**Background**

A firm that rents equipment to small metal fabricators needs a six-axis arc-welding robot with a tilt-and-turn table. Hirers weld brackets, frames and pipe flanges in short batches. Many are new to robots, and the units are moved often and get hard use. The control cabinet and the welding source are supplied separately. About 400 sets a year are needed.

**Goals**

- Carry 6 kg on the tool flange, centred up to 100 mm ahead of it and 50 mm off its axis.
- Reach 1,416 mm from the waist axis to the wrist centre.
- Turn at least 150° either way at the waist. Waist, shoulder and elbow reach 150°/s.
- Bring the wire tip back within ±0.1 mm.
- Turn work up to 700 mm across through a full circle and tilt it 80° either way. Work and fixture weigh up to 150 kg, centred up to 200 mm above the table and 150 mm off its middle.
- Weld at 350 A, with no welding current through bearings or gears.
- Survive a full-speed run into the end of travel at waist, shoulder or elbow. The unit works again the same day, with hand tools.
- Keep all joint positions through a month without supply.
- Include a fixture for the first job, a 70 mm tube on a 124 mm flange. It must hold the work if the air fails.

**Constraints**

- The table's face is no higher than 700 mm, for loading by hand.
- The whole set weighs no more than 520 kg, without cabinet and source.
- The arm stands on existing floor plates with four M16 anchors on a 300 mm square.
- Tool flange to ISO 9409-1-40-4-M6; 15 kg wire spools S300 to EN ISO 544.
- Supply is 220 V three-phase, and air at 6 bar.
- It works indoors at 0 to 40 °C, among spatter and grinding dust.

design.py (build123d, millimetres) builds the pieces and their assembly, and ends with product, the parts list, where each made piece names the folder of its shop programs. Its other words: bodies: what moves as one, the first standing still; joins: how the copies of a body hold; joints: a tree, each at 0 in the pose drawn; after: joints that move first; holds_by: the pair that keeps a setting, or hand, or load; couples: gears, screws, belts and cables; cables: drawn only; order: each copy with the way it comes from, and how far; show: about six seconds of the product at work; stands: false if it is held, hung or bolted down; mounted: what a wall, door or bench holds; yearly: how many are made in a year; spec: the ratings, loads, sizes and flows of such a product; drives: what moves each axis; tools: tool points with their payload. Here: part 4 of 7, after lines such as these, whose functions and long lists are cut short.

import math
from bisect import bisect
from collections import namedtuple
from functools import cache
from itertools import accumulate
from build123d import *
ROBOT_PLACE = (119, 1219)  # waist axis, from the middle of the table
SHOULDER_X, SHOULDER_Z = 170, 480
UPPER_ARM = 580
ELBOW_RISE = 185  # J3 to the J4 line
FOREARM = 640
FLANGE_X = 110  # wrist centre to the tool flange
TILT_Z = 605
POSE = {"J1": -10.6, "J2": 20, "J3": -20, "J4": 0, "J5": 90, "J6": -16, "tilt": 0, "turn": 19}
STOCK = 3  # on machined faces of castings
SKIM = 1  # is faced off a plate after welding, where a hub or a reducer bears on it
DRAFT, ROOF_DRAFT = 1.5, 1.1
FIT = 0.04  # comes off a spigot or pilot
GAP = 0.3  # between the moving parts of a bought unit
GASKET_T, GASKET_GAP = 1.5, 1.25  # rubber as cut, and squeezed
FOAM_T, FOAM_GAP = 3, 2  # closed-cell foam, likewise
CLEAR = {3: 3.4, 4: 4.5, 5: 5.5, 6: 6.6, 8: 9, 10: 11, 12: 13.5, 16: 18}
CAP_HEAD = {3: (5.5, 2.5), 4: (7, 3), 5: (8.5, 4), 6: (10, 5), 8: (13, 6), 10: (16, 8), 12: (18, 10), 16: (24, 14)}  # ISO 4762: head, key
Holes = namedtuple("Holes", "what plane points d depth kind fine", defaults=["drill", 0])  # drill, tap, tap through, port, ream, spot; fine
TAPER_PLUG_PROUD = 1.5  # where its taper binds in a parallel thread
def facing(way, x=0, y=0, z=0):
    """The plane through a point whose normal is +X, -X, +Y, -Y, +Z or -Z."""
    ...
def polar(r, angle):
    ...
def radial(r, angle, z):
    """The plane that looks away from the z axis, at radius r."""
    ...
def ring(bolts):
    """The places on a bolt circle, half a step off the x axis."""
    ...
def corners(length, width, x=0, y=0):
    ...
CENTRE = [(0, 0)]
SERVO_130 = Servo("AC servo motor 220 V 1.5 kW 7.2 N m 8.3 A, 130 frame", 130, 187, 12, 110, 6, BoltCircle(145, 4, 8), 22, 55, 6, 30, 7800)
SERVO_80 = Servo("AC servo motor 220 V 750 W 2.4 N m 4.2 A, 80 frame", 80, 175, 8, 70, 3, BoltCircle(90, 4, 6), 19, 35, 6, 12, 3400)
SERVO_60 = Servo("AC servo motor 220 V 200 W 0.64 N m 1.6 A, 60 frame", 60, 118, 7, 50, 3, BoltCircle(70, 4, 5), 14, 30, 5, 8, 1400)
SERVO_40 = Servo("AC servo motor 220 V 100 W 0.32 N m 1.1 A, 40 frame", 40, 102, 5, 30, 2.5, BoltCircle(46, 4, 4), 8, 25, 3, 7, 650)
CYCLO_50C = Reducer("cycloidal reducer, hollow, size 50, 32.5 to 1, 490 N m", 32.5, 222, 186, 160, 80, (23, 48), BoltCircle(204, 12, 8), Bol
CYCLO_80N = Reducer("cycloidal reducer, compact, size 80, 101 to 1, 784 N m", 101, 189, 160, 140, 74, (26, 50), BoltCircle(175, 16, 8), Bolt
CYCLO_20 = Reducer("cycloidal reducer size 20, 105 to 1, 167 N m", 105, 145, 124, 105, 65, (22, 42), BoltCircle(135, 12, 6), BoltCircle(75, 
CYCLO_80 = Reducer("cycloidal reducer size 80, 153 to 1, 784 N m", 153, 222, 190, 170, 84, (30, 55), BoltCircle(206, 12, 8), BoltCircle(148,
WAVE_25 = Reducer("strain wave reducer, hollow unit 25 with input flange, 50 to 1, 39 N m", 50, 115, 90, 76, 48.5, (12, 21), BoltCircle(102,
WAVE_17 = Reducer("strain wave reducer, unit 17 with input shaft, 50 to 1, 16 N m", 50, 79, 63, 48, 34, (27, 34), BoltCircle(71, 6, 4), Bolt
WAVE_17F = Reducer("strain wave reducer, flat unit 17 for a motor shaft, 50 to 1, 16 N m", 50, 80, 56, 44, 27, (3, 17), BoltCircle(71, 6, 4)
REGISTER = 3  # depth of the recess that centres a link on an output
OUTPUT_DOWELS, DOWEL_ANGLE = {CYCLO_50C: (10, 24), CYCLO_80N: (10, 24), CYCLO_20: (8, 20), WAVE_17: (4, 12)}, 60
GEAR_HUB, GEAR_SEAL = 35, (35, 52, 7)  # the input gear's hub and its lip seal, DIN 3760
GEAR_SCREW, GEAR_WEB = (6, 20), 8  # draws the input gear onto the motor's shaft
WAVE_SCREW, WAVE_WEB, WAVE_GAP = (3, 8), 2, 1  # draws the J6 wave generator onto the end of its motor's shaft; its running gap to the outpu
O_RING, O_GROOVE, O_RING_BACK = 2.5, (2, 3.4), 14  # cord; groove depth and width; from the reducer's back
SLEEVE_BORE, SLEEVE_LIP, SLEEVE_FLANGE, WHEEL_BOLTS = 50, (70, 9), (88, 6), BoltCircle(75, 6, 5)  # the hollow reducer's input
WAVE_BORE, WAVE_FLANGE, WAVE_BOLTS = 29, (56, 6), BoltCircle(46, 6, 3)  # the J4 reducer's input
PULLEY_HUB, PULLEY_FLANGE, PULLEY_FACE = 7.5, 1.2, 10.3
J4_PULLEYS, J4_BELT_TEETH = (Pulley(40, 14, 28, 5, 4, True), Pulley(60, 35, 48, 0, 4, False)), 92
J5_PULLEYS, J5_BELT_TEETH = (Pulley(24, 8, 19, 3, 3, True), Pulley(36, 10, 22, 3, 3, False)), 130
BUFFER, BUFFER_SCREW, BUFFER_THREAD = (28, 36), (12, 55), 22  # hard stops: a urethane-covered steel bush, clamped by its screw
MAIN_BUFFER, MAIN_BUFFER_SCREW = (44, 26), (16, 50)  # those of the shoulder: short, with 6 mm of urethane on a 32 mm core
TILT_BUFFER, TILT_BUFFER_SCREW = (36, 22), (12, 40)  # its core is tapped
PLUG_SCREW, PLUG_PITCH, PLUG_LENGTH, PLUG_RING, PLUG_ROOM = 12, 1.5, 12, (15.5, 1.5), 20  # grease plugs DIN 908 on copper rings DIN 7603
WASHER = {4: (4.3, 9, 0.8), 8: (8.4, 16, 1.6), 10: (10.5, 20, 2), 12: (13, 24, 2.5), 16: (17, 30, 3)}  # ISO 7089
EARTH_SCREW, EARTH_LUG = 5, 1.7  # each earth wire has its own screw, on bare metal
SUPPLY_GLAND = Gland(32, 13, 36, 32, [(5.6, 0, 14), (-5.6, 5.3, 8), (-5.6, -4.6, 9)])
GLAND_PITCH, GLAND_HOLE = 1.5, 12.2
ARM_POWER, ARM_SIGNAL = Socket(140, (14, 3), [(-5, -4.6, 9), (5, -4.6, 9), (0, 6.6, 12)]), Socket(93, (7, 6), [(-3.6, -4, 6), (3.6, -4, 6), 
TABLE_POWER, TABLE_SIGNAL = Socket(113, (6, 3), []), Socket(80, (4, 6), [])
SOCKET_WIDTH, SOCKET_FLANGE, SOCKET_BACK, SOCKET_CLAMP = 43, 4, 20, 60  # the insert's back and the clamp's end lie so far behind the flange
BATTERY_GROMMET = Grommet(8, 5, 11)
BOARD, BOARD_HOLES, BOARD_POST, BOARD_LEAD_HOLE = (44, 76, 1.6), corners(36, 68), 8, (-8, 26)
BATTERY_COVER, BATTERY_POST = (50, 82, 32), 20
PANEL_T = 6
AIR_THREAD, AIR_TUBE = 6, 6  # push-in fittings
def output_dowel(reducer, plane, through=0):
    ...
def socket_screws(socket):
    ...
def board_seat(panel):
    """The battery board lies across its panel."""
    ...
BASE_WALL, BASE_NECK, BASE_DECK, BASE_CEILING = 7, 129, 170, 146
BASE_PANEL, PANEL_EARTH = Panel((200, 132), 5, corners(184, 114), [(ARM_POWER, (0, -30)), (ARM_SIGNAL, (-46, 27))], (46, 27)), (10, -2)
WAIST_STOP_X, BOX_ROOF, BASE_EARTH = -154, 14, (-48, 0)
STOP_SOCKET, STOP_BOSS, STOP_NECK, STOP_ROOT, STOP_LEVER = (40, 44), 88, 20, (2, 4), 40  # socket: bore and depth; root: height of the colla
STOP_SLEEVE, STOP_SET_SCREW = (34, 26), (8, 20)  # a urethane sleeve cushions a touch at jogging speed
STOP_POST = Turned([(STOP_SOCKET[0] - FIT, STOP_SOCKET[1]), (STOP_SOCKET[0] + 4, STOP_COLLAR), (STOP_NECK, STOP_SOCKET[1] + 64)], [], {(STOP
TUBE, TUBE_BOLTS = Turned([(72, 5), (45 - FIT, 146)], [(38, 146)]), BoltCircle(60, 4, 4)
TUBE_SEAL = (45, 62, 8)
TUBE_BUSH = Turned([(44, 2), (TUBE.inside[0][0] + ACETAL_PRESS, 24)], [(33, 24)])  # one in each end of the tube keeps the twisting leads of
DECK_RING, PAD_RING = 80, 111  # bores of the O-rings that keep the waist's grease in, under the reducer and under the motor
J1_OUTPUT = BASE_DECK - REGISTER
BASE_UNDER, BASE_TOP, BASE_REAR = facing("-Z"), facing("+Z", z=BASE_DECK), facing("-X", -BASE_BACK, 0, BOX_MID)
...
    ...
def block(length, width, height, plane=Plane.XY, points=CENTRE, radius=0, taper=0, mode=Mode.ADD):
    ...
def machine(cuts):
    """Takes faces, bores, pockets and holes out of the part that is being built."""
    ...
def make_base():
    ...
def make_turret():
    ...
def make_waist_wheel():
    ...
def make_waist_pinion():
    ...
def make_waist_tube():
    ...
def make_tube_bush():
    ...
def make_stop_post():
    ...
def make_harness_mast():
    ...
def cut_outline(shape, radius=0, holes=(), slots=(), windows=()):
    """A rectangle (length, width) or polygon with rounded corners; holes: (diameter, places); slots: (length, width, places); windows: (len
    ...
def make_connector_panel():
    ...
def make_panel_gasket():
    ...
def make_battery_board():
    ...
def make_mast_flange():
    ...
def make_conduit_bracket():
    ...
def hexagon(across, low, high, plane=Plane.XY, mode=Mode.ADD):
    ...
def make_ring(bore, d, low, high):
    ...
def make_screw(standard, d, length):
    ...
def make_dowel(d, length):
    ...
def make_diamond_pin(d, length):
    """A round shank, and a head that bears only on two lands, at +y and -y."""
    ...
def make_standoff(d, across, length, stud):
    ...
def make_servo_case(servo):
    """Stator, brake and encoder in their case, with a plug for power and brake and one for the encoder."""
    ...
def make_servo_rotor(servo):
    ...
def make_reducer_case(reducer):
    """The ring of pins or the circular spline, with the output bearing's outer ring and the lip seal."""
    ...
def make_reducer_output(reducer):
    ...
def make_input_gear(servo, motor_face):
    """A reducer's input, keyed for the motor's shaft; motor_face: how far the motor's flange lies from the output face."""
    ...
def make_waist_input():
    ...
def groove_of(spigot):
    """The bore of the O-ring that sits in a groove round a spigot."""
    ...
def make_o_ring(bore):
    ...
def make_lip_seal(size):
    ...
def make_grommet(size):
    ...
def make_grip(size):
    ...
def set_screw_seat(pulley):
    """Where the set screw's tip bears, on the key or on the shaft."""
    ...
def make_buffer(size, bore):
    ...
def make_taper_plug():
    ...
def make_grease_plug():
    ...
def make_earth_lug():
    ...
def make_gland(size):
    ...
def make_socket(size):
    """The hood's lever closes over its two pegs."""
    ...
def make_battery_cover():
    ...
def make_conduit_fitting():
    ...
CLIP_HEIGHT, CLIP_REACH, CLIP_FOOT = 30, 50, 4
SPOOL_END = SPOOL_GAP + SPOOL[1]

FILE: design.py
def make_spindle():
    """The fixed axle; the brake under its head isn't drawn."""
    with BuildPart() as spindle:
        spin([(0, -20), (6, -20), (6, 0), (24, 0), (24, 6), (10, 6), (10, 100), (14, 100), (14, 108), (0, 108)])
    return spindle.part


def make_spindle_hub():
    r, bore, low, high = SPINDLE_D / 2, 10 + FIT, 6 + GAP, 100 - GAP
    with BuildPart() as hub:
        spin([(bore, low), (24, low), (52, SPOOL_GAP - 6), (52, SPOOL_GAP), (r, SPOOL_GAP), (r, SPOOL_END - 7), (r - 3, SPOOL_END - 1), (8, SPOOL_END - 1), (8, SPOOL_END + 16),
              (0, SPOOL_END + 16), (0, 112), (15, 112), (15, high), (bore, high)])
        round_bar(DRIVE_PIN - 0.5, SPOOL_GAP, SPOOL_GAP + 15, points=DRIVE_PIN_PLACE)
    return hub.part


def make_spindle_nut():
    with BuildPart() as nut:
        spin([(8, 0), (38, 0), (38, 5), (22, 9), (22, 20), (8, 20)])
    return nut.part


def make_spool():
    (d, width), core = SPOOL, SPOOL_CORE / 2
    with BuildPart() as spool:
        spin([(SPOOL_BORE / 2, 0), (30, 0), (30, 48), (core - 4, 48), (core - 4, 0), (d / 2, 0), (d / 2, 4), (core, 4), (core, width - 4), (d / 2, width - 4), (d / 2, width),
              (core - 4, width), (core - 4, 52), (30, 52), (30, width), (SPOOL_BORE / 2, width)])
        with PolarLocations((core + 26) / 2, 8):
            Box(core - 31, 3, width, align=UP)
        round_bar(DRIVE_PIN + 6, 0, width, points=DRIVE_PIN_PLACE)
        round_bar(DRIVE_PIN + 0.5, 0, width, points=DRIVE_PIN_PLACE, mode=CUT)
    return spool.part


def make_collision_mount():
    d, height = MOUNT
    with BuildPart() as mount:
        spin([(0, 4), (12, 4), (12.5 - FIT, 3.5), (12.5 - FIT, 0), (d / 2 - 1, 0), (d / 2, -1), (d / 2, -26), (d / 2 - 3, -28), (d / 2, -32), (d / 2 - 3, -36), (d / 2, -40), (d / 2 - 4, -46), (d / 2 - 7, -height), (0, -height)])
        round_bar(CLEAR[6], -8, 0, points=ring(TOOL_BOLTS), mode=CUT)
        round_bar(11, -height, -8, points=ring(TOOL_BOLTS), mode=CUT)
        round_bar(TOOL_PIN[0], -6, 0, points=TOOL_DOWEL, mode=CUT)
        round_bar(5, -height, 10 - height, points=MOUNT_SCREWS, mode=CUT)
        round_bar(HOLDER_DOWEL[0], -height, HOLDER_DOWEL[1] / 2 + 0.5 - height, points=MOUNT_DOWELS, mode=CUT)
    return mount.part


TORCH_GRIP, TORCH_NUT, NECK_RADIUS = (CLAMP_Z + TORCH_SEAT_LENGTH / 2, CLAMP_Z - TORCH_SEAT_LENGTH / 2), -221, 50
NOZZLE_AT = Pos(NECK_RADIUS, 0, TORCH_BEND) * Rot(0, -TORCH_ANGLE, 0) * Pos(-NECK_RADIUS, 0, 0)  # the end of the bend; the wire leaves along -z


def make_torch_handle():
    top, (high, low), r = TORCH_TOP - 16, TORCH_GRIP, TORCH_SEAT / 2
    with BuildPart() as handle:
        spin([(0, TORCH_TOP), (23, TORCH_TOP), (23, top), (25, top), (27.5, top - 36), (27, top - 76), (22, high), (r, high), (r, low), (23, low), (23, low - 15), (13, TORCH_NUT), (0, TORCH_NUT)], blends=[(4, 120), (5, 80), (10, 8)])
        round_bar(6, 20, 32, Plane((0, 0, 0), x_dir=(0, 0, 1), z_dir=(0.75, 0.66, 0)), [(top - 12, 0), (top - 72, 0)], CUT)  # screws of the shell
        round_bar(HOLDER_DOWEL[0], -HOLDER_DOWEL[1] / 2 - 0.5, 1, facing("-X", -r, 0, CLAMP_Z), mode=CUT)
    return handle.part


def make_torch_collar():
    """A band that a worm screw draws round the cable's sleeve."""
    worm = radial(25, 50, TORCH_TOP - 8)
    with BuildPart() as collar:
        add(make_ring(46, 51, TORCH_TOP - 16, TORCH_TOP))
        block(16, 12, 9, worm.offset(-1), radius=2)
        hexagon(7, 8, 14, Plane(worm.location * facing("+X", z=4.5).location))
    return collar.part


def make_torch_neck():
    with BuildPart() as neck:
        round_bar(TORCH_NECK, TORCH_BEND, TORCH_NUT)
        with BuildSketch(Plane.XY.offset(TORCH_BEND)) as section_:
            Circle(TORCH_NECK / 2)
        revolve(section_.sketch, Axis((NECK_RADIUS, 0, TORCH_BEND), (0, -1, 0)), TORCH_ANGLE)
        spin([(0, 0), (TORCH_NECK / 2, 0), (TORCH_NECK / 2, -4), (8, -4), (8, -18), (3, -24), (3, 13 - TORCH_NOSE), (0.6, 13 - TORCH_NOSE), (0.6, -TORCH_NOSE), (0, -TORCH_NOSE)], Plane(NOZZLE_AT))
    return neck.part


def make_torch_nozzle():
    with BuildPart() as nozzle:
        spin([(8, -4), (TORCH_NECK / 2, -4), (TORCH_NECK / 2, -26), (7.5, 14 - TORCH_NOSE), (6, 14 - TORCH_NOSE), (8, -26)])
    return nozzle.part


PILLOW_SEAT, PILLOW_RING, PILLOW_GRUB = 63, (-19, 32.6), (10, 8)
GRUB_SEATS = [Plane(Rot(0, 0, turn) * facing("+Y", z=PILLOW_RING[1] - 9).location) for turn in (-60, 60)]


def make_pillow_block():
    length, width, thickness, height, waist = PILLOW
    bore = facing("+X", z=height)
    with BuildPart() as housing:
        block(width, length, thickness, radius=16)
        round_bar(2 * height - 1, -waist / 2, waist / 2, bore)
        fillet(housing.edges().filter_by(GeomType.CIRCLE).filter_by(lambda e: abs(e.radius - height + 0.5) < 0.01), 5)
        extrude(facing("+X") * cut_outline([(-64, 10), (64, 10), (height - 2, height), (2 - height, height)]), waist / 2 - 5, both=True)
        round_bar(7, 0, height + 7, Plane((0, 0, height), z_dir=(0, -0.3, 1)))  # grease nipple
        round_bar(PILLOW_SEAT + 0.1, -width, width, bore, mode=CUT)
        for way in ("+X", "-X"):  # the insert's seals
            round_bar(90, waist / 2 - 3, width, facing(way, z=height), mode=CUT)
        block(20, 25, thickness, points=PILLOW_BOLTS, radius=9.9, mode=CUT)
    return housing.part


def make_pillow_ring():
    with BuildPart() as insert:
        add(make_ring(IDLE_D, PILLOW_SEAT, *PILLOW_RING))
        for seat in GRUB_SEATS:
            round_bar(PILLOW_GRUB[0], 0, PILLOW_SEAT, seat, mode=CUT)
    return insert.part


BUTTON_LID, BUTTON_WALL, LID_SCREWS = 22, 2, corners(BUTTON_BOX[0] - 14, BUTTON_BOX[1] - 14)
BUTTON_GLAND = facing("-Y", 10, -BUTTON_BOX[1] / 2, 16)


def make_button_box():
    width, height, depth = BUTTON_BOX
    with BuildPart() as box:
        block(width, height, depth - BUTTON_LID, radius=6)
        block(width - 2 * BUTTON_WALL, height - 2 * BUTTON_WALL, depth, Plane.XY.offset(3), radius=4, mode=CUT)
        round_bar(10, 0, depth - BUTTON_LID, points=LID_SCREWS)
        round_bar(4, depth - BUTTON_LID - 12, depth, points=LID_SCREWS, mode=CUT)
        round_bar(CLEAR[4], 0, 3, points=BUTTON_SCREWS, mode=CUT)
        round_bar(GLAND_HOLE, -4, 1, BUTTON_GLAND, mode=CUT)
    return box.part


def make_button_lid():
    with BuildPart() as lid:
        block(*BUTTON_BOX[:2], BUTTON_LID, radius=6)
        fillet(lid.edges().group_by(Axis.Z)[-1], 3)
        block(BUTTON_BOX[0] - 5, BUTTON_BOX[1] - 26, BUTTON_LID - 3, radius=4, mode=CUT)
        round_bar(22, 0, BUTTON_LID, points=[(0, BUTTON_PITCH / 2), (0, -BUTTON_PITCH / 2)], mode=CUT)
        round_bar(CLEAR[4], 0, BUTTON_LID, points=LID_SCREWS, mode=CUT)
        round_bar(7.6, BUTTON_LID - 6, BUTTON_LID, points=LID_SCREWS, mode=CUT)
    return lid.part


def make_button(mushroom):
    head = [(11, 12), (11, 18), (19, 20), (19, 27), (12, 30), (0, 31)] if mushroom else [(11.5, 12), (11.5, 13), (0, 13)]
    with BuildPart() as button:
        spin([(0, -40), (14, -40), (14, -3), (11, -3), (11, 0), (14.5, 0), (14.5, 12), *head])
    return button.part


BRUSH_MID, BRUSH_SEAT, BRUSH_FOOT = BRUSH_Z + BRUSH[1] / 2, BRUSH_END - 26, 8


def make_brush_holder():
    """Its base insulates it from the deck; a spring in its box presses the brush on the hub."""
    front = TABLE_HUB_D / 2 + 4
    with BuildPart() as holder:
        block(30, 2 * BRUSH_SCREWS[1][1] + 18, BRUSH_FOOT, points=[(BRUSH_SCREWS[0][0], 0)], radius=4)
        block(BRUSH_END - front, BRUSH[0] + 8, BRUSH_Z + BRUSH[1] + 2 - BRUSH_FOOT, Plane.XY.offset(BRUSH_FOOT), [((BRUSH_END + front) / 2, 0)], 2)
        block(BRUSH[0] + 0.2, BRUSH[1] + 0.2, 30, facing("-X", BRUSH_SEAT, 0, BRUSH_MID), mode=CUT)
        round_bar(CLEAR[6], 0, BRUSH_FOOT, points=BRUSH_SCREWS, mode=CUT)
    return holder.part


def make_brush():
    with BuildPart() as brush:
        block(*BRUSH, 40, facing("-X", BRUSH_SEAT, 0, BRUSH_MID))
        round_bar(TABLE_HUB_D, 0, 2 * BRUSH_MID, mode=CUT)
    return brush.part


def make_screw_sleeve():
    (hole, collar, height), bore, end = SCREW_SLEEVE, CYCLO_80.output_bolts.screw / 2 + 0.1, 0.5 + HUB_POCKET[1] - TABLE_HUB_LENGTH
    with BuildPart() as sleeve:
        spin([(bore, height), (collar / 2, height), (collar / 2, 0), (hole / 2 - 0.1, 0), (hole / 2 - 0.1, end), (bore, end)])
    return sleeve.part


SWING_THREAD = Holes("", facing("-Z", z=-SWING_BODY[1]), CENTRE, 8, 12)
SWING_ROD, SWING_PISTON = 16, (28, -31, -25)  # piston: diameter, and its ends when shut. 6 bar lift it with 370 N, against a spring of 200 N shut and 260 N open
SWING_SPRING_ROOM, SWING_SPARE = (26, 6), 3  # its diameter and top; the stroke that is left when the arm is on the work


def make_swing_clamp():
    """A cartridge that takes its air from two grooves. Its spring holds the work without air; air above the piston adds to that, and air below opens it. Spring and cam aren't drawn."""
    (d, depth), (piston, low, high) = SWING_BODY, SWING_PISTON
    with BuildPart() as clamp:
        spin([(0, -depth), (d / 2 - 1, -depth), (d / 2 - FIT, 1 - depth), (d / 2 - FIT, 1), (d / 2 + 2, 1), (d / 2 + 2, 12), (SWING_ROD / 2, 14), (0, 14)])
        round_bar(piston + 2 * FIT, low - SWING_SPARE, high + SWING_LIFT, mode=CUT)
        round_bar(SWING_SPRING_ROOM[0], high, SWING_SPRING_ROOM[1], mode=CUT)
        round_bar(SWING_ROD + 2 * FIT, high, 14, mode=CUT)
        for z, width in [*[(z, 6) for z in AIR_LEVELS], *[(z, O_GROOVE[1]) for z in SWING_RINGS]]:
            add(make_ring(groove_of(d), d + 2, z - width / 2, z + width / 2), mode=CUT)
        for z in AIR_LEVELS:
            round_bar(3, 12, d, facing("+X", z=z), mode=CUT)
        machine([SWING_THREAD])
    return clamp.part


def make_clamp_arm():
    """It rises as it swings aside."""
    low = WORK_FLANGE[1]
    with BuildPart() as arm:
        round_bar(*SWING_PISTON)
        round_bar(SWING_ROD, SWING_PISTON[1], 29)
        round_bar(CAP_HEAD[6][0], 29, 35)  # the screw that draws the arm onto its rod
        hexagon(CAP_HEAD[6][1], 31.5, 35, mode=CUT)
        extrude(Plane.XZ * cut_outline([(-12, 18), (14, 18), (26, 14), (30, low), (38, low), (38, 14), (28, 24), (14, 29), (-12, 29)], 1.5), 9, both=True)
    return arm.part


VALVE_SIDE, VALVE_PORTS = facing("+X", VALVE[0] / 2 - 2, 0, 22), [(y, 0) for y in (-12, 0, 12)]  # supply, open, shut


VALVE_STEM, VALVE_THROW = facing("+Z", 0, -8, VALVE[2]), 40


def make_valve():
    length, width, height = VALVE
    with BuildPart() as valve:
        block(length, width, 6, radius=3)
        block(length - 4, width - 32, height, radius=3)
        round_bar(11, 0, 8, VALVE_SIDE, VALVE_PORTS)
        round_bar(AIR_TUBE + 0.2, -8, 8, VALVE_SIDE, VALVE_PORTS, CUT)
        round_bar(9, height, height + 10, points=[(0, 12)])  # silencer
        round_bar(8 + 2 * FIT, -8, 0, VALVE_STEM, mode=CUT)
        round_bar(12 + 2 * FIT, -12, -8, VALVE_STEM, mode=CUT)
        round_bar(CLEAR[4], 0, 6, points=VALVE_SCREWS, mode=CUT)
    return valve.part


def make_valve_lever():
    """It stands at "shut"."""
    with BuildPart() as lever:
        spin([(0, FIT - 12), (6, FIT - 12), (6, -8 - FIT), (4, -8 - FIT), (4, FIT), (8, FIT), (8, 12), (0, 12)])
        round_bar(6, 0, 34, facing("-Y", z=8))
    return lever.part


def make_stop_pin():
    with BuildPart() as pin:
        spin([(0, -10), (5, -10), (5, 0), (14, 0), (14, 36), (7.5, 36), (7.5, 84), (5.5, 87), (0, 87)])
        hexagon(22, 36, 50)
    return pin.part


AIR_STUD, AIR_MOUTH, INLET_MOUTH = 5, 19, INLET_NIPPLE + 22


@cache
def make_air_fitting():
    with BuildPart() as fitting:
        round_bar(AIR_THREAD, -AIR_STUD, 0)
        hexagon(12, 0, 4)
        round_bar(11.8, 4, AIR_MOUTH - 2.5)
        round_bar(10, 4, AIR_MOUTH)
        round_bar(AIR_TUBE + 0.2, 2, AIR_MOUTH, mode=CUT)
        round_bar(3, -AIR_STUD, 2, mode=CUT)
    return fitting.part


def make_air_inlet():
    """The shop's hose goes on the nipple to load and unload, with a pull-off coupler that is meant to part and shut if it is left on (to be tested with a pull from the side); the check valve holds the air in while the table turns."""
    nipple = facing("-Y", z=INLET_NIPPLE)
    with BuildPart() as inlet:
        round_bar(INLET_STUD[0], -INLET_STUD[1], 0)
        block(16, 16, INLET_NIPPLE + 8, radius=2)
        round_bar(11.8, INLET_NIPPLE, INLET_MOUTH)
        spin([(0, 8), (6, 8), (6, 12), (4.75, 12), (4.75, 17), (3.5, 18), (3.5, 20), (4.75, 21), (4, 28), (0, 28)], nipple)
        round_bar(AIR_TUBE + 0.2, INLET_MOUTH - 17, INLET_MOUTH, mode=CUT)
        round_bar(4, INLET_NIPPLE - 3, INLET_MOUTH, mode=CUT)
        round_bar(4, 0, 28, nipple, mode=CUT)
    return inlet.part


def make_workpiece():
    (d, wall), (radius, angle), top = WORK_TUBE, WORK_BEND, WORK_FLANGE[1] + WORK_RISE
    with BuildPart() as work:
        spin([(d / 2 - wall - 3, -5), (32 - FIT, -5), (32 - FIT, 0), (WORK_FLANGE[0] / 2, 0), (WORK_FLANGE[0] / 2, WORK_FLANGE[1]), (d / 2, WORK_FLANGE[1]), (d / 2, top), (d / 2 - wall, top), (d / 2 - wall, 4), (d / 2 - wall - 3, 4)])
        round_bar(WORK_DOWEL[0] + 0.2, 0, WORK_FLANGE[1], points=[polar(WORK_DOWEL_R, 90 - WORK_TURN)], mode=CUT)
        with BuildSketch(Plane.XY.offset(top)) as pipe:
            Circle(d / 2)
            Circle(d / 2 - wall, mode=CUT)
        revolve(pipe.sketch, Axis((radius, 0, top), (0, 1, 0)), angle)
        spin([(d / 2 - wall, 0), (d / 2 + 2, 0), (d / 2 + 2, 14), (d / 2 - wall, 14)], Plane(Pos(radius, 0, top) * Rot(0, angle, 0) * Pos(-radius, 0, 0)))
    return work.part


# ======== Where everything stands ========

BASE_AT = Location((*ROBOT_PLACE, 0), (0, 0, -90))
TURRET_AT = BASE_AT * Rot(0, 0, POSE["J1"])
ARM_AT = TURRET_AT * Pos(SHOULDER_X, 0, SHOULDER_Z) * Rot(0, POSE["J2"], 0)
ELBOW_AT = ARM_AT * Pos(0, 0, UPPER_ARM) * Rot(0, POSE["J3"], 0)

FOREARM_AT = ELBOW_AT * Pos(0, 0, ELBOW_RISE) * Rot(POSE["J4"], 0, 0)
WRIST_AT = FOREARM_AT * Pos(FOREARM, 0, 0) * Rot(0, POSE["J5"], 0)
TOOL_AT = WRIST_AT * Pos(FLANGE_X, 0, 0) * Rot(0, -90, 0) * Rot(0, 0, POSE["J6"])
FRAME_AT = Location()
CRADLE_AT = Pos(0, 0, TILT_Z) * Rot(POSE["tilt"], 0, 0)
TABLE_AT = CRADLE_AT * Pos(0, 0, TABLE_TOP - TABLE_T) * Rot(0, 0, POSE["turn"])
FIXTURE_AT = CRADLE_AT * Pos(0, 0, TABLE_TOP)


def on(frame, plane, lift=0, turn=0):
    """The place of a piece whose z runs along a plane's normal, lifted off it and turned about it."""
    return frame * plane.location * Pos(0, 0, lift) * Rot(0, 0, turn)


def each(place, points, lift=0):
    return [place * Pos(x, y, lift) for x, y in points]


FLIP = Rot(180, 0, 0)

J1_CASE_AT, J1_OUTPUT_AT = TURRET_AT * Pos(0, 0, J1_OUTPUT), BASE_AT * Pos(0, 0, J1_OUTPUT)
J1_MOTOR_AT = on(TURRET_AT, TURRET_PAD, 0, 180)  # its plugs look to the rear, away from the mast
J1_ROTOR_AT = on(TURRET_AT, TURRET_PAD, 0, 180 / PINION_TEETH)
PINION_AT = J1_ROTOR_AT * Pos(0, 0, WHEEL_Z - 1 - J1_MOTOR_Z)
J2_CASE_AT, J2_OUTPUT_AT = on(TURRET_AT, J2_MOTOR, J2_OUTPUT - J2_MOTOR_Y, 180), on(ARM_AT, facing("+Y", y=J2_OUTPUT))
J2_MOTOR_AT = on(TURRET_AT, J2_MOTOR, 0, 180)
J3_CASE_AT, J3_OUTPUT_AT = on(ELBOW_AT, J3_MOTOR, J3_OUTPUT - J3_MOTOR_Y, 90), on(ARM_AT, facing("+Y", 0, J3_OUTPUT, UPPER_ARM))
J3_MOTOR_AT = on(ELBOW_AT, J3_MOTOR, 0, 90)
J4_CASE_AT = on(ELBOW_AT, facing("-X", J4_OUTPUT, 0, ELBOW_RISE))
J4_SHAFT_AT = on(ELBOW_AT, facing("+X", J4_SHAFT_END, 0, ELBOW_RISE))
J4_MOTOR_AT, J4_PLATE_AT = on(ELBOW_AT, J4_MOTOR) * FLIP * Rot(0, 0, -90), on(ELBOW_AT, J4_MOTOR)
J4_PULLEY_AT = [J4_MOTOR_AT * Pos(0, 0, J4_PULLEY_X - ELBOW_BACK) * FLIP, on(ELBOW_AT, ELBOW_REAR, ELBOW_BACK - J4_PULLEY_X, -90)]
BUSH_PLATE_AT = on(ELBOW_AT, ELBOW_REAR, BUSH_POST[2])
J5_CASE_AT = on(FOREARM_AT, J5_SEAT, J5_OUTPUT - J5_FLOOR)
J5_OUTPUT_AT = on(WRIST_AT, facing("+Y", y=J5_OUTPUT))
J5_PLATE_AT = on(FOREARM_AT, J5_MOTOR)
J5_MOTOR_AT = J5_PLATE_AT * FLIP * Rot(0, 0, 180)
J5_PULLEY_AT = [on(FOREARM_AT, J5_MOTOR, J5_PULLEY_Y - J5_FLOOR, 180), on(FOREARM_AT, J5_SEAT, J5_PULLEY_Y - J5_FLOOR)]
HUB_AT = on(WRIST_AT, BARREL_IDLE, -REGISTER)
J5_BEARING_AT = HUB_AT * Pos(0, 0, HUB_LENGTH - J5_BEARING[2])
COIL_CASE_AT, DRUM_AT = on(FOREARM_AT, IDLE_SEAT), HUB_AT * Rot(0, 0, COIL_EXIT - 360 * COIL_TURNS - DRUM_LEAD)
ADAPTOR_AT = on(WRIST_AT, facing("+X", J6_MOTOR_X))
J6_MOTOR_AT, J6_CASE_AT = on(WRIST_AT, facing("-X", J6_MOTOR_X), 0, 180), on(WRIST_AT, facing("-X", J6_OUTPUT), 0, 180)
J6_OUTPUT_AT, FLANGE_AT = TOOL_AT * Pos(0, 0, FLANGE_X - J6_OUTPUT), on(TOOL_AT, facing("-Z", z=FLANGE_LENGTH))
ROOT_FLANGE_AT = on(FOREARM_AT, facing("+X", J4_OUTPUT - REGISTER))
PANEL_AT, REAR_COVER_AT, JUNCTION_AT = on(BASE_AT, BASE_REAR, GASKET_GAP), on(ELBOW_AT, REAR_SEAT), on(ELBOW_AT, JUNCTION_SEAT)
POST_AT = on(FRAME_AT, facing("+X", POST_X, 0, TILT_Z))
TERMINAL_AT = on(POST_AT, TERMINAL_SEAT)
TABLE_PANEL_AT = TERMINAL_AT * Pos(0, 0, TERMINAL_LENGTH + FOAM_GAP)
PANELS = [(BASE_PANEL, PANEL_AT), (TABLE_PANEL, TABLE_PANEL_AT)]
BOARDS_AT = [on(place, board_seat(panel)) for panel, place in PANELS]
TUBE_AT = on(BASE_AT, BASE_INSIDE, TUBE.outside[0][1]) * FLIP
TUBE_BUSHES_AT = [TUBE_AT * Pos(0, 0, -TUBE_BUSH.outside[0][1]), TUBE_AT * Pos(0, 0, TUBE.outside[1][1] + TUBE_BUSH.outside[0][1]) * FLIP]
MAST_AT = on(TURRET_AT, MAST_SEAT)
CONDUIT_BRACKET_AT, SPOOL_BRACKET_AT = on(TURRET_AT, CONDUIT_SEAT), on(TURRET_AT, SPOOL_SEAT, 0, 180)
FITTINGS_AT = [on(CONDUIT_BRACKET_AT, facing("-Y", z=CONDUIT_BRACKET[3])), on(JUNCTION_AT, facing("-X", -JUNCTION[0] / 2, 0, JUNCTION_INLET))]
TRUNK_GRIPS_AT = [on(place, facing("-Z", z=-FITTING_THREAD[1]), 0, turn) for place, turn in zip(FITTINGS_AT, (180, -90))]
SPINDLE_AT = on(SPOOL_BRACKET_AT, facing("-Y", -SPOOL_AXIS[0], 0, SPOOL_AXIS[1]))
LINER_BRACKET_AT = on(SPOOL_BRACKET_AT, facing("-Y", LINER_PLACE[0], 0, LINER_PLACE[1]), 0, 90)
FEEDER_PLATE_AT = ELBOW_AT * Pos(*FEEDER_PLACE, ELBOW_TOP)
FEEDER_AT = FEEDER_PLATE_AT * Pos(0, 0, FEEDER_PLATE[2])
SUPPLY_BRACKET_AT = on(FEEDER_PLATE_AT, SUPPLY_SEAT)
SUPPLY_GLANDS_AT = [on(CONDUIT_BRACKET_AT, facing("-Y", z=CONDUIT_BRACKET[4]), 0, -90), on(SUPPLY_BRACKET_AT, facing("+Z", *SUPPLY_HOLE, BRACKET_T), 0, 180)]
GUIDE_AT, WRIST_SOCKET_AT = on(LINER_BRACKET_AT, LINER_SEAT), on(FOREARM_AT, WRIST_SOCKET_SEAT)
CAPS_AT = [on(FOREARM_AT, side) for side in (DRIVE_SIDE, IDLE_SIDE)]
HOLDER_ARM_AT = on(TOOL_AT, facing("+X", HOLDER_ARM_X - HOLDER_T / 2, 0, HOLDER_TOP))
CLAMP_AT = TOOL_AT * Pos(TORCH_X, 0, CLAMP_Z - CLAMP[1] / 2) * Rot(0, 0, -90)
TORCH_AT = TOOL_AT * Pos(TORCH_X, 0, 0)
NECK_AT = TORCH_AT * Rot(0, 0, TORCH_TURN)
TILT_CASE_AT = on(FRAME_AT, facing("+X", TILT_OUTPUT, 0, TILT_Z))
TURN_CASE_AT = on(CRADLE_AT, facing("-Z", z=TURN_OUTPUT))
TABLE_HUB_AT = TABLE_AT * Pos(0, 0, -TABLE_HUB_LENGTH) * Rot(0, 0, TABLE_BOLT_TURN)
DISC_AT = TABLE_HUB_AT * Pos(0, 0, -DISC_WEB - REGISTER)
SLEEVES_AT, TABLE_SCREWS_AT = each(TABLE_HUB_AT, HUB_SCREWS, TABLE_HUB_LENGTH - HUB_POCKET[1]), each(TABLE_HUB_AT, TABLE_SCREWS, TABLE_HUB_LENGTH + TABLE_T)
TABLE_OUTPUTS_AT = [on(CRADLE_AT, facing("+X", TILT_OUTPUT)), DISC_AT * Pos(0, 0, REGISTER) * FLIP]
HOUSINGS_AT = [case * Pos(0, 0, CYCLO_80.flange[1]) for case in (TILT_CASE_AT, TURN_CASE_AT)]
TABLE_MOTORS_AT = [place * Pos(0, 0, DRIVE_HOUSING) for place in HOUSINGS_AT]
TABLE_GEARS_AT = [place * Pos(0, 0, -DRIVE_HOUSING - CYCLO_80.flange[1]) for place in TABLE_MOTORS_AT]
DRIVE_CHEEK_AT, IDLE_CHEEK_AT = (CRADLE_AT * turn * facing("+X", CRADLE_X).location for turn in (Rot(0, 0, 0), Rot(0, 0, 180)))
IDLE_FLANGE_AT, TILT_HUB_AT = (cheek * Pos(0, 0, CHEEK_T - SKIM - SPIGOT) for cheek in (IDLE_CHEEK_AT, DRIVE_CHEEK_AT))
TILT_LUGS_AT = [DRIVE_CHEEK_AT * Rot(0, 0, way * TILT_LUG_ANGLE) * Pos(0, -TILT_STOP_R, CHEEK_T) for way in (1, -1)]
TILT_BUFFER_AT = POST_AT * Pos(0, -TILT_STOP_R, 0) * FLIP
PILLOW_AT = Pos(PILLOW_X, 0, TILT_Z - PILLOW[3])
PILLOW_RING_AT = on(CRADLE_AT, facing("-X", PILLOW_X)) * Rot(0, 0, 180)
DECK_AT = CRADLE_AT * Pos(0, 0, DECK_Z)
BRUSHES_AT = [on(DECK_AT, DECK_TOP, 0, turn) for turn in (0, 180)]
RIBS_AT = [on(FRAME_AT, facing("-Y", POST_X + DECK_T, y)) for y in (RIB_T - POST_Y, POST_Y)]
BUTTON_BOX_AT = on(RIBS_AT[0], FRONT_RIB_CUTS[0].plane)
BUTTON_LID_AT = BUTTON_BOX_AT * Pos(0, 0, BUTTON_BOX[2] - BUTTON_LID)
SOCKETS = [(socket, place * Pos(*spot, PANEL_T)) for panel, place in PANELS for socket, spot in panel.sockets]
SOCKETS_AT = [place for _, place in SOCKETS]
LEAD_CLIPS_AT = [*[on(CRADLE_AT, facing("-Z", x, BEAM_Y, CRADLE_Z[0])) for x in BEAM_CLIPS], on(RIBS_AT[1], facing("-Z", *RIB_CLIP), 0, -90)]
EARTHS_AT = [PANEL_AT * Pos(*PANEL_EARTH, 0) * FLIP, JUNCTION_AT * Pos(*JUNCTION_EARTH, JUNCTION_T), TERMINAL_AT * Pos(*TERMINAL_EARTH, 0), on(BASE_AT, BASE_INSIDE) * Pos(*BASE_EARTH, 0) * Rot(0, 0, 180)]
GLANDS_AT = [on(JUNCTION_AT, facing("+X", JUNCTION[0] / 2, *JUNCTION_OUTLET)), on(BUTTON_BOX_AT, BUTTON_GLAND), *each(on(TERMINAL_AT, TERMINAL_FLOOR), SIGNAL_INLETS)]
POWER_GLANDS_AT = each(on(TERMINAL_AT, TERMINAL_FLOOR), POWER_INLETS)
LEAD_GRIPS_AT = [on(ELBOW_AT, ELBOW_REAR) * Pos(*LEAD_HOLE, 0), on(ROOT_FLANGE_AT, ROOT_FLANGE_TOP, LEAD_TUBE_PROUD)]
TOOLING_PLUGS_AT = [on(FOREARM_AT, facing(way, x, side * (y + TOOLING_PLUG[1]))) for way, side in (("+Y", 1), ("-Y", -1)) for x, y in TOOLING_PLUGS]
TOOLING_PLUGS_AT += [on(ARM_AT, facing("+Y", 0, ARM_INNER, z)) for z, _ in ARM_PLUGS] + [on(ARM_AT, facing("-Y", 0, y, z)) for z, y in ARM_PLUGS]
MOTORS_130_AT = [J1_MOTOR_AT, J2_MOTOR_AT, *TABLE_MOTORS_AT]
MAIN_BUFFERS_AT, BUFFERS_AT = each(on(TURRET_AT, SHOULDER_FACE), SHOULDER_STOPS), each(on(ELBOW_AT, ELBOW_FACE), ELBOW_STOPS)
STOP_POST_AT = on(BASE_AT, WAIST_STOP, -STOP_SOCKET[1])
PORTS_AT = [place for frame, ports in [(BASE_AT, WAIST_DRAIN), (TURRET_AT, J2_PORTS), (ELBOW_AT, J3_PORTS), *[(housing, port) for housing in HOUSINGS_AT for port in HOUSING_PORTS]]
            for place in each(on(frame, ports.plane, TAPER_PLUG_PROUD), ports.points)]
ARM_MARK_AT = on(ARM_AT, facing("-Y", 0, J3_OUTPUT - 9, UPPER_ARM), 0, -14) * FLIP
HUB_FLOORS_AT = [on(ARM_AT, facing("-Y", 0, y - wall, z)) for z, _, y, _, wall, _ in ARM_HUBS]
PLUGS_AT = [*each(on(TURRET_AT, GREASE_SEAT), GREASE_HOLES), *[place * FLIP for place in (J2_OUTPUT_AT, J3_OUTPUT_AT, *TABLE_OUTPUTS_AT)]]
CLIPS_AT = [on(ARM_AT, seat) for seat in CLIP_SEATS]
VALVE_AT = FIXTURE_AT * Pos(*VALVE_PLACE, LEDGE_H)
LEVER_AT = on(VALVE_AT, VALVE_STEM)
PUSH_INS_AT = [*each(on(FIXTURE_AT, AIR_SIDE), SIDE_PORTS), *each(on(FIXTURE_AT, AIR_REAR), REAR_PORTS)]
AIR_INLET_AT = on(FIXTURE_AT, AIR_SIDE) * Pos(*AIR_INLET, 0)
SWING_CLAMPS_AT = [FIXTURE_AT * Pos(x, y, FIXTURE_H) * Rot(0, 0, math.degrees(math.atan2(WORK_PLACE[1] - y, WORK_PLACE[0] - x))) for x, y in SWING_CLAMPS]
WORK_AT = FIXTURE_AT * Pos(*WORK_PLACE, FIXTURE_H) * Rot(0, 0, WORK_TURN)
WELDING_PLUGS_AT = [BASE_AT * Pos(-420, 420, 0), Pos(330, 620, 0) * Rot(0, 0, 90)]  # to the welding source
SUPPLY_ENDS_AT = each(WELDING_PLUGS_AT[0], [(0, 0), (0, -32), (0, 36)])
WRIST_MARKS_AT = [on(FOREARM_AT, facing("+Y", FOREARM, -CHEEK_IN - 13), 0, -52), on(FOREARM_AT, facing("+Y", FOREARM, 2 - BARREL), 0, -52)]
SCALE_RIVETS_AT = [on(WRIST_AT, hole.plane, MARK_T) for hole in SCALE_RIVETS]


def case_screws(place, reducer, sunk=0):
    """On the output side of a reducer's flange."""
    return each(place * Pos(0, 0, reducer.flange[0] + sunk) * FLIP, ring(reducer.case_bolts))


def motor_screws(place, servo):
    return each(place, ring(servo.bolts), servo.flange)


def gear_screw(place, servo, web=GEAR_WEB):
    return [place * Pos(0, 0, -servo.shaft_l - web) * FLIP]


def dowels(size, places):
    """Each stands half on either side of its place."""
    return copies(make_dowel(*size), [place * Pos(0, 0, -size[1] / 2) for place in places])


def diamond_pin(size, place, mate):
    """Its shank stands below its place and its head above, with the relief toward the round dowel or register at mate."""
    way = (place.inverse() * mate).position
    return place * Rot(0, 0, math.degrees(math.atan2(way.Y, way.X))) * Pos(0, 0, -size[1] / 2) * make_diamond_pin(*size)


def dowel_of(reducer, output):
    return diamond_pin(OUTPUT_DOWELS[reducer], *each(output, output_dowel(reducer, Plane.XY).points), output)


HOLDER_PAIRS_AT = [each(TOOL_AT, MOUNT_DOWELS, -MOUNT[1]), each(TOOL_AT * Pos(HOLDER_ARM_X, 0, HOLDER_TOP), HOLDER_DOWELS), each(on(CLAMP_AT, CLAMP_CUTS[1].plane), CLAMP_DOWELS)]
HOLDER_DOWELS_AT = [*[pair[0] for pair in HOLDER_PAIRS_AT], on(TORCH_AT, facing("+X", -TORCH_SEAT / 2, 0, CLAMP_Z))]
FIXTURE_PAIR_AT = each(TABLE_AT, [polar(*place) for place in FIXTURE_DOWELS], TABLE_T)


def set_screw(place, seat, length, z):
    return [on(place, facing("+X", seat + length, 0, z))]


# Every set of screws: its body, standard, thread, length, and the places of its heads. Cap screws are class 12.9; all go in with threadlocker.
Screws = namedtuple("Screws", "body standard d length places")
CAP, GRUB = "ISO4762", "ISO4026"
SCREWS = {
    "J1 output screw": Screws("ground", CAP, 12, 40, each(on(BASE_AT, BASE_INSIDE), ring(CYCLO_50C.output_bolts))),
    "Waist tube screw": Screws("ground", CAP, 4, 12, each(on(BASE_AT, BASE_INSIDE), ring(TUBE_BOLTS), TUBE.outside[0][1])),
    "Panel screw": Screws("ground", CAP, BASE_PANEL.screw, 16, each(PANEL_AT, BASE_PANEL.screws, PANEL_T)),
    "Socket screw": Screws("ground", CAP, 4, 10, [p for socket, place in SOCKETS[:2] for p in each(place, socket_screws(socket), SOCKET_FLANGE)]),
    "Panel earth screw": Screws("ground", CAP, EARTH_SCREW, 8, each(EARTHS_AT[0], CENTRE, EARTH_LUG)),
    "Base earth screw": Screws("ground", CAP, EARTH_SCREW, 10, each(EARTHS_AT[3], CENTRE, EARTH_LUG)),
    "Waist stop screw": Screws("ground", GRUB, *STOP_SET_SCREW, set_screw(STOP_POST_AT * Rot(0, 0, 90), STOP_POST.outside[0][0] / 2, STOP_SET_SCREW[1], STOP_SET_HOLE.plane.origin.Z - BASE_DECK + STOP_SOCKET[1])),
    "Battery cover screw": Screws("ground", CAP, 3, 8, each(BOARDS_AT[0], BOARD_HOLES, BATTERY_COVER[2])),
    "Wheel screw": Screws("J1 input", CAP, 5, 20, each(TURRET_AT * Pos(0, 0, WHEEL_Z), ring(WHEEL_BOLTS), WHEEL.outside[0][1])),
    "Pinion set screw": Screws("J1 rotor", GRUB, 5, 6, set_screw(PINION_AT, SERVO_130.shaft / 2 + KEY_RISE * (SERVO_130.key - FIT), 6, PINION_SCREW_Z)),
    "J1 case screw": Screws("turret", CAP, 8, 35, case_screws(J1_CASE_AT, CYCLO_50C)),
    "Mast screw": Screws("turret", CAP, *MAST_SCREW, each(MAST_AT, MAST_SCREWS, MAST_FLANGE_T)),
    "J1 motor screw": Screws("turret", CAP, 8, 22, motor_screws(J1_MOTOR_AT, SERVO_130)),
    "J2 case screw": Screws("turret", CAP, 8, 35, case_screws(J2_CASE_AT, CYCLO_80N)),
    "J2 motor screw": Screws("turret", CAP, 8, 22, motor_screws(J2_MOTOR_AT, SERVO_130)),
    "J2 gear screw": Screws("J2 rotor", CAP, *GEAR_SCREW, gear_screw(J2_MOTOR_AT, SERVO_130)),
    "Conduit bracket screw": Screws("turret", CAP, 6, 14, each(CONDUIT_BRACKET_AT, CONDUIT_SCREWS, BRACKET_T)),

    "Spool bracket screw": Screws("turret", CAP, 8, 22, each(on(TURRET_AT, SPOOL_SEAT), SPOOL_SCREWS, BRACKET_T)),
    "Liner bracket screw": Screws("turret", CAP, 6, 12, each(LINER_BRACKET_AT, LINER_SCREWS, BRACKET_T)),
    "Shoulder stop screw": Screws("turret", CAP, *MAIN_BUFFER_SCREW, [place * Pos(0, 0, MAIN_BUFFER[1]) for place in MAIN_BUFFERS_AT]),
    "J2 output screw": Screws("upper arm", CAP, 12, 40, each(HUB_FLOORS_AT[0], ring(CYCLO_80N.output_bolts), WASHER[12][2])),
    "J3 output screw": Screws("upper arm", CAP, 10, 35, each(HUB_FLOORS_AT[1], ring(CYCLO_20.output_bolts), WASHER[10][2])),
    "Clip screw": Screws("upper arm", CAP, 6, 16, [place * Pos(0, 0, CLIP_FOOT) for place in CLIPS_AT]),
    "J3 case screw": Screws("elbow", CAP, 6, 30, case_screws(J3_CASE_AT, CYCLO_20)),
    "J3 motor screw": Screws("elbow", CAP, 6, 16, motor_screws(J3_MOTOR_AT, SERVO_80)),
    "J3 gear screw": Screws("J3 rotor", CAP, *GEAR_SCREW, gear_screw(J3_MOTOR_AT, SERVO_80)),
    "J4 case screw": Screws("elbow", CAP, 4, 16, case_screws(J4_CASE_AT, WAVE_25)),
    "J4 motor screw": Screws("elbow", CAP, 5, 12, motor_screws(J4_MOTOR_AT, SERVO_60)),
    "J4 plate screw": Screws("elbow", CAP, 4, 12, each(J4_PLATE_AT, J4_PLATE_SCREWS, J4_PLATE[2])),
    "Bush plate screw": Screws("elbow", CAP, BUSH_POST[0], 12, each(BUSH_PLATE_AT, BUSH_POSTS, BUSH_PLATE_T)),
    "Rear cover screw": Screws("elbow", CAP, 5, 20, each(REAR_COVER_AT, COVER_SCREWS, GASKET_GAP + COVER_FLANGE)),
    "Elbow stop screw": Screws("elbow", CAP, *BUFFER_SCREW, [place * Pos(0, 0, BUFFER[1]) for place in BUFFERS_AT]),
    "Elbow earth screw": Screws("elbow", CAP, EARTH_SCREW, 10, each(EARTHS_AT[1], CENTRE, EARTH_LUG)),
    "Terminal screw": Screws("elbow", CAP, 3, 12, each(JUNCTION_AT, STRIP_SCREWS, JUNCTION_T + 4)),
    "Junction lid screw": Screws("elbow", CAP, 4, 8, each(JUNCTION_AT, JUNCTION_POSTS, JUNCTION[2])),
    "Feeder plate screw": Screws("elbow", CAP, 6, 16, each(on(ELBOW_AT, FEEDER_SEAT), RIB_SCREWS, FEEDER_PLATE[2] - 6.5)),
    "Supply bracket screw": Screws("elbow", CAP, 6, 16, each(SUPPLY_BRACKET_AT, SUPPLY_SCREWS, BRACKET_T)),
    "Feeder screw": Screws("elbow", CAP, 6, 16, each(FEEDER_AT, FEEDER_SCREWS, FEEDER_FOOT)),
    "J4 shaft screw": Screws("J4 input", CAP, 3, 10, each(on(ELBOW_AT, facing("-X", J4_INPUT - 5, 0, ELBOW_RISE)), ring(WAVE_BOLTS))),
    "J4 shaft set screw": Screws("J4 input", GRUB, 4, 6, set_screw(J4_PULLEY_AT[1], set_screw_seat(J4_PULLEYS[1]), 6, PULLEY_HUB / 2)),
    "J4 motor set screw": Screws("J4 rotor", GRUB, 4, 5, set_screw(J4_PULLEY_AT[0], set_screw_seat(J4_PULLEYS[0]), 5, PULLEY_HUB / 2)),
    "J4 output screw": Screws("forearm", CAP, 4, 16, each(on(ROOT_FLANGE_AT, ROOT_FLANGE_TOP, -7), ring(WAVE_25.output_bolts))),
    "Root screw": Screws("forearm", CAP, 6, 22, each(on(FOREARM_AT, facing("+X", FOREARM_ROOT + ROOT_T)), ROOT_SCREWS)),
    "Wrist socket screw": Screws("forearm", CAP, 3, 8, each(WRIST_SOCKET_AT, WRIST_SOCKET_SCREWS, 3)),
    "Coil case screw": Screws("forearm", CAP, 4, 25, each(COIL_CASE_AT, COIL_SCREWS, COIL_CASE[1] + WASHER[4][2])),
    "J5 case screw": Screws("forearm", CAP, 4, 14, each(J5_CASE_AT, ring(WAVE_17.case_bolts), WAVE_17.flange[1])),
    "J5 motor screw": Screws("forearm", CAP, 4, 10, motor_screws(J5_MOTOR_AT, SERVO_40)),
    "J5 plate screw": Screws("forearm", CAP, 4, 12, each(J5_PLATE_AT, J5_PLATE_SCREWS, J5_PLATE[2])),
    "Drive cover screw": Screws("forearm", CAP, 4, 12, each(CAPS_AT[0], CAP_SCREWS, GASKET_GAP + CAP_SEAT)),
    "Idle cover screw": Screws("forearm", CAP, 4, 12, each(CAPS_AT[1], CAP_SCREWS, GASKET_GAP + CAP_SEAT)),
    "J5 input set screw": Screws("J5 input", GRUB, 3, 4, set_screw(J5_PULLEY_AT[1], set_screw_seat(J5_PULLEYS[1]), 4, PULLEY_HUB / 2)),
    "J5 motor set screw": Screws("J5 rotor", GRUB, 3, 4, set_screw(J5_PULLEY_AT[0], set_screw_seat(J5_PULLEYS[0]), 4, PULLEY_HUB / 2)),
    "J5 output screw": Screws("wrist", CAP, 4, 16, each(on(WRIST_AT, BARREL_WEB), ring(WAVE_17.output_bolts), WASHER[4][2])),
    "Hub screw": Screws("wrist", CAP, 4, 20, each(HUB_AT, ring(HUB_BOLTS), HUB_LENGTH - 6)),
    "J6 motor screw": Screws("wrist", CAP, 4, 12, motor_screws(J6_MOTOR_AT, SERVO_40)),
    "J6 gear screw": Screws("J6 rotor", CAP, *WAVE_SCREW, gear_screw(J6_MOTOR_AT, SERVO_40, WAVE_WEB)),
    "J6 case screw": Screws("wrist", CAP, 4, 20, case_screws(J6_CASE_AT, WAVE_17F, 4.5)),
    "J6 output screw": Screws("tool", CAP, 3, 8, each(on(FLANGE_AT, FLANGE_FACE, -8), ring(WAVE_17F.output_bolts))),
    "Mount screw": Screws("tool", CAP, 6, 16, each(on(FLANGE_AT, FLANGE_FACE, 8), ring(TOOL_BOLTS))),
    "Holder plate screw": Screws("tool", CAP, 5, 20, each(on(TOOL_AT, facing("-Z", z=HOLDER_TOP)), MOUNT_SCREWS)),
    "Holder arm screw": Screws("tool", CAP, 6, 22, each(TOOL_AT * Pos(HOLDER_ARM_X, 0, -MOUNT[1]), HOLDER_SCREWS)),
    "Clamp screw": Screws("tool", CAP, 6, 30, each(on(CLAMP_AT, CLAMP_CUTS[1].plane, HOLDER_T), CLAMP_SCREWS)),
    "Pinch screw": Screws("tool", CAP, 6, 25, each(on(CLAMP_AT, CLAMP_CAP_CUTS[1].plane, -CLAMP_CAP_CUTS[1].depth), PINCH_SCREWS)),
    "Tilt case screw": Screws("ground", CAP, 8, 75, each(HOUSINGS_AT[0], ring(CYCLO_80.case_bolts), HOUSING_COLLAR)),
    "Tilt motor screw": Screws("ground", CAP, 8, 22, motor_screws(TABLE_MOTORS_AT[0], SERVO_130)),
    "Tilt gear screw": Screws("tilt rotor", CAP, *GEAR_SCREW, gear_screw(TABLE_MOTORS_AT[0], SERVO_130)),
    "Pillow block bolt": Screws("ground", "ISO4017", 16, 45, each(PILLOW_AT, PILLOW_BOLTS, PILLOW[2] + WASHER[16][2])),
    "Button box screw": Screws("ground", CAP, 4, 10, each(BUTTON_BOX_AT, BUTTON_SCREWS, 3)),
    "Button lid screw": Screws("ground", CAP, 4, 25, each(BUTTON_LID_AT, LID_SCREWS, BUTTON_LID - 6)),
    "Table socket screw": Screws("ground", CAP, 4, 10, [p for socket, place in SOCKETS[2:] for p in each(place, socket_screws(socket), SOCKET_FLANGE)]),
    "Table battery screw": Screws("ground", CAP, 3, 8, each(BOARDS_AT[1], BOARD_HOLES, BATTERY_COVER[2])),
    "Table panel screw": Screws("ground", CAP, TABLE_PANEL.screw, 14, each(TABLE_PANEL_AT, TABLE_PANEL.screws, PANEL_T)),
    "Tilt stop screw": Screws("ground", CAP, *TILT_BUFFER_SCREW, each(POST_AT, [(0, -TILT_STOP_R)], DECK_T)),
    "Rib clip screw": Screws("ground", CAP, 5, 10, each(LEAD_CLIPS_AT[2], CENTRE, LEAD_CLIP[2])),
    "Beam clip screw": Screws("cradle", CAP, 5, 10, [place * Pos(0, 0, LEAD_CLIP[2]) for place in LEAD_CLIPS_AT[:2]]),
    "Frame earth screw": Screws("ground", CAP, EARTH_SCREW, 10, each(EARTHS_AT[2], CENTRE, EARTH_LUG)),
    "Tilt output screw": Screws("cradle", CAP, 8, 50, each(DRIVE_CHEEK_AT * FLIP, ring(CYCLO_80.output_bolts), WASHER[8][2])),
    "Idle flange screw": Screws("cradle", "ISO4017", 10, 50, each(IDLE_FLANGE_AT, ring(IDLE_BOLTS), SPIGOT + IDLE_FLANGE_T)),
    "Idle set screw": Screws("cradle", GRUB, *PILLOW_GRUB, [on(PILLOW_RING_AT, seat, IDLE_SHAFT.outside[1][0] / 2 + PILLOW_GRUB[1]) for seat in GRUB_SEATS]),
    "Turn case screw": Screws("cradle", CAP, 8, 75, each(HOUSINGS_AT[1], ring(CYCLO_80.case_bolts), HOUSING_COLLAR)),
    "Turn motor screw": Screws("cradle", CAP, 8, 22, motor_screws(TABLE_MOTORS_AT[1], SERVO_130)),
    "Turn gear screw": Screws("turn rotor", CAP, *GEAR_SCREW, gear_screw(TABLE_MOTORS_AT[1], SERVO_130)),
    "Brush screw": Screws("cradle", CAP, 6, 20, [p for place in BRUSHES_AT for p in each(place, BRUSH_SCREWS, BRUSH_FOOT)]),
    "Turn output screw": Screws("table", CAP, 8, 50, [place * Pos(0, 0, SCREW_SLEEVE[2] + HUB_WASHER[2]) for place in SLEEVES_AT]),
    "Table screw": Screws("table", CAP, 8, 25, [place * Pos(0, 0, WASHER[8][2]) for place in TABLE_SCREWS_AT]),
    "Fixture screw": Screws("table", CAP, 12, 30, [FIXTURE_AT * Pos(x, y, -TABLE_T - WASHER[12][2]) * FLIP for x, y in FIXTURE_SCREWS]),
    "Swing clamp screw": Screws("table", CAP, 8, 16, each(on(FIXTURE_AT, facing("-Z")), SWING_SCREWS, -SWING_SINK)),
    "Valve screw": Screws("table", CAP, 4, 14, each(VALVE_AT, VALVE_SCREWS, 6))}


def screws(name):
    s = SCREWS[name]
    return [place * make_screw(s.standard, s.d, s.length) for place in s.places]


def copies(piece, places):
    return [place * piece for place in places]


GEAR_SEALS_AT = [place * Pos(0, 0, -servo.pilot_h - 1) * FLIP for place, servo in ((J2_MOTOR_AT, SERVO_130), (J3_MOTOR_AT, SERVO_80), *((p, SERVO_130) for p in TABLE_MOTORS_AT))]
ELBOW_SLOPE = 3 / (STOCK - ELBOW_RIM)
ELBOW_MARK_R = ELBOW_R + (STOCK + 4) * ELBOW_SLOPE
ARM_MARK_R = [ARM_HUBS[1][3] + (REGISTER + STOCK + y) * math.tan(math.radians(DRAFT)) for y in (9, -1)]

if __name__ == "__main__":
    assembly = Compound(children=[
        BASE_AT * make_base(),  # Base-1
        TUBE_AT * make_waist_tube(),  # Waist tube-1
        *copies(make_tube_bush(), TUBE_BUSHES_AT),  # Tube bush
        on(BASE_AT, BASE_INSIDE, -O_GROOVE[1] / 2) * make_o_ring(TUBE_SEAL[0]),  # Tube O ring-1
        J1_OUTPUT_AT * Pos(0, 0, O_RING / 2 - O_GROOVE[0]) * make_o_ring(DECK_RING),  # Deck O ring-1
        on(BASE_AT, BASE_REAR) * make_panel_gasket(),  # Panel gasket-1
        PANEL_AT * make_connector_panel(),  # Connector panel-1
        SOCKETS_AT[0] * make_socket(ARM_POWER),  # Arm power socket-1
        SOCKETS_AT[1] * make_socket(ARM_SIGNAL),  # Arm signal socket-1
        SOCKETS_AT[2] * make_socket(TABLE_POWER),  # Table power socket-1
        SOCKETS_AT[3] * make_socket(TABLE_SIGNAL),  # Table signal socket-1
        *copies(make_earth_lug(), EARTHS_AT),  # Earth lug
        *copies(make_standoff(3, 5.5, BOARD_POST, PANEL_T), [p for place in BOARDS_AT for p in each(place, BOARD_HOLES)]),  # Board post
        *copies(make_battery_board(), [place * Pos(0, 0, BOARD_POST) for place in BOARDS_AT]),  # Battery board
        *copies(make_standoff(3, 5.5, BATTERY_POST, 6), [p for place in BOARDS_AT for p in each(place, BOARD_HOLES, BOARD_POST + BOARD[2])]),  # Cover post
        *copies(make_grommet(BATTERY_GROMMET), [place * Pos(*BOARD_LEAD_HOLE, 0) for place in BOARDS_AT]),  # Battery grommet
        *copies(make_battery_cover(), BOARDS_AT),  # Battery cover
        STOP_POST_AT * make_stop_post(),  # Stop post-1
        STOP_POST_AT * Pos(0, 0, STOP_POST.outside[-1][1] - STOP_SLEEVE[1]) * make_buffer(STOP_SLEEVE, STOP_NECK - 0.4),  # Stop sleeve-1
        *copies(make_buffer(MAIN_BUFFER, MAIN_BUFFER_SCREW[0] + 0.5), MAIN_BUFFERS_AT),  # Main buffer
        *copies(make_buffer(BUFFER, BUFFER_SCREW[0] + 0.5), BUFFERS_AT),  # Buffer
        *copies(make_taper_plug(), PORTS_AT),  # Taper plug
        dowel_of(CYCLO_50C, J1_OUTPUT_AT),  # J1 dowel-1
        dowel_of(CYCLO_80N, J2_OUTPUT_AT),  # J2 dowel-1
        dowel_of(CYCLO_20, J3_OUTPUT_AT),  # J3 dowel-1
        dowel_of(WAVE_17, J5_OUTPUT_AT),  # J5 dowel-1
        J1_CASE_AT * make_reducer_case(CYCLO_50C),  # J1 reducer case-1
        J1_OUTPUT_AT * make_reducer_output(CYCLO_50C),  # J1 reducer output-1
        J1_CASE_AT * make_waist_input(),  # J1 reducer input-1
        J1_CASE_AT * Pos(0, 0, CYCLO_50C.length - O_RING_BACK) * make_o_ring(groove_of(CYCLO_50C.pilot)),  # J1 O ring-1
        TURRET_AT * Pos(0, 0, WHEEL_Z) * make_waist_wheel(),  # Waist wheel-1
        PINION_AT * make_waist_pinion(),  # Waist pinion-1
        TURRET_AT * make_turret(),  # Turret-1
        TURRET_AT * Pos(0, 0, TURRET_CHAMBER[1] + TUBE_SEAL[2]) * FLIP * make_lip_seal(TUBE_SEAL),  # Waist seal-1

        MAST_AT * make_mast_flange(),  # Mast flange-1
        TURRET_AT * Pos(0, 0, MAST_BOTTOM) * make_harness_mast(),  # Harness mast-1
        TURRET_AT * Pos(0, 0, GRIP_TOP) * make_grip(HARNESS_GRIP),  # Harness grip-1
        *copies(make_ring(PLUG_SCREW + 0.2, PLUG_RING[0], 0, PLUG_RING[1]), PLUGS_AT),  # Plug ring
        *copies(make_grease_plug(), [place * Pos(0, 0, PLUG_RING[1]) for place in PLUGS_AT]),  # Grease plug
        J1_MOTOR_AT * Pos(0, 0, O_RING / 2 - O_GROOVE[0]) * make_o_ring(PAD_RING),  # Pad O ring-1
        *copies(make_servo_case(SERVO_130), MOTORS_130_AT),  # Servo 130 case
        *copies(make_servo_rotor(SERVO_130), [J1_ROTOR_AT, *MOTORS_130_AT[1:]]),  # Servo 130 rotor
        J2_CASE_AT * make_reducer_case(CYCLO_80N),  # J2 reducer case-1
        J2_OUTPUT_AT * make_reducer_output(CYCLO_80N),  # J2 reducer output-1
        J2_CASE_AT * make_input_gear(SERVO_130, J2_MOTOR_Y - J2_OUTPUT),  # J2 reducer input-1
        J2_CASE_AT * Pos(0, 0, CYCLO_80N.length - O_RING_BACK) * make_o_ring(groove_of(CYCLO_80N.pilot)),  # J2 O ring-1
        *copies(make_lip_seal(GEAR_SEAL), GEAR_SEALS_AT),  # Gear seal
        CONDUIT_BRACKET_AT * make_conduit_bracket(),  # Conduit bracket-1
        *copies(make_conduit_fitting(), FITTINGS_AT),  # Conduit fitting
        *copies(make_grip(TRUNK_GRIP), TRUNK_GRIPS_AT),  # Trunk grip
        *copies(make_gland(SUPPLY_GLAND), SUPPLY_GLANDS_AT),  # Supply gland
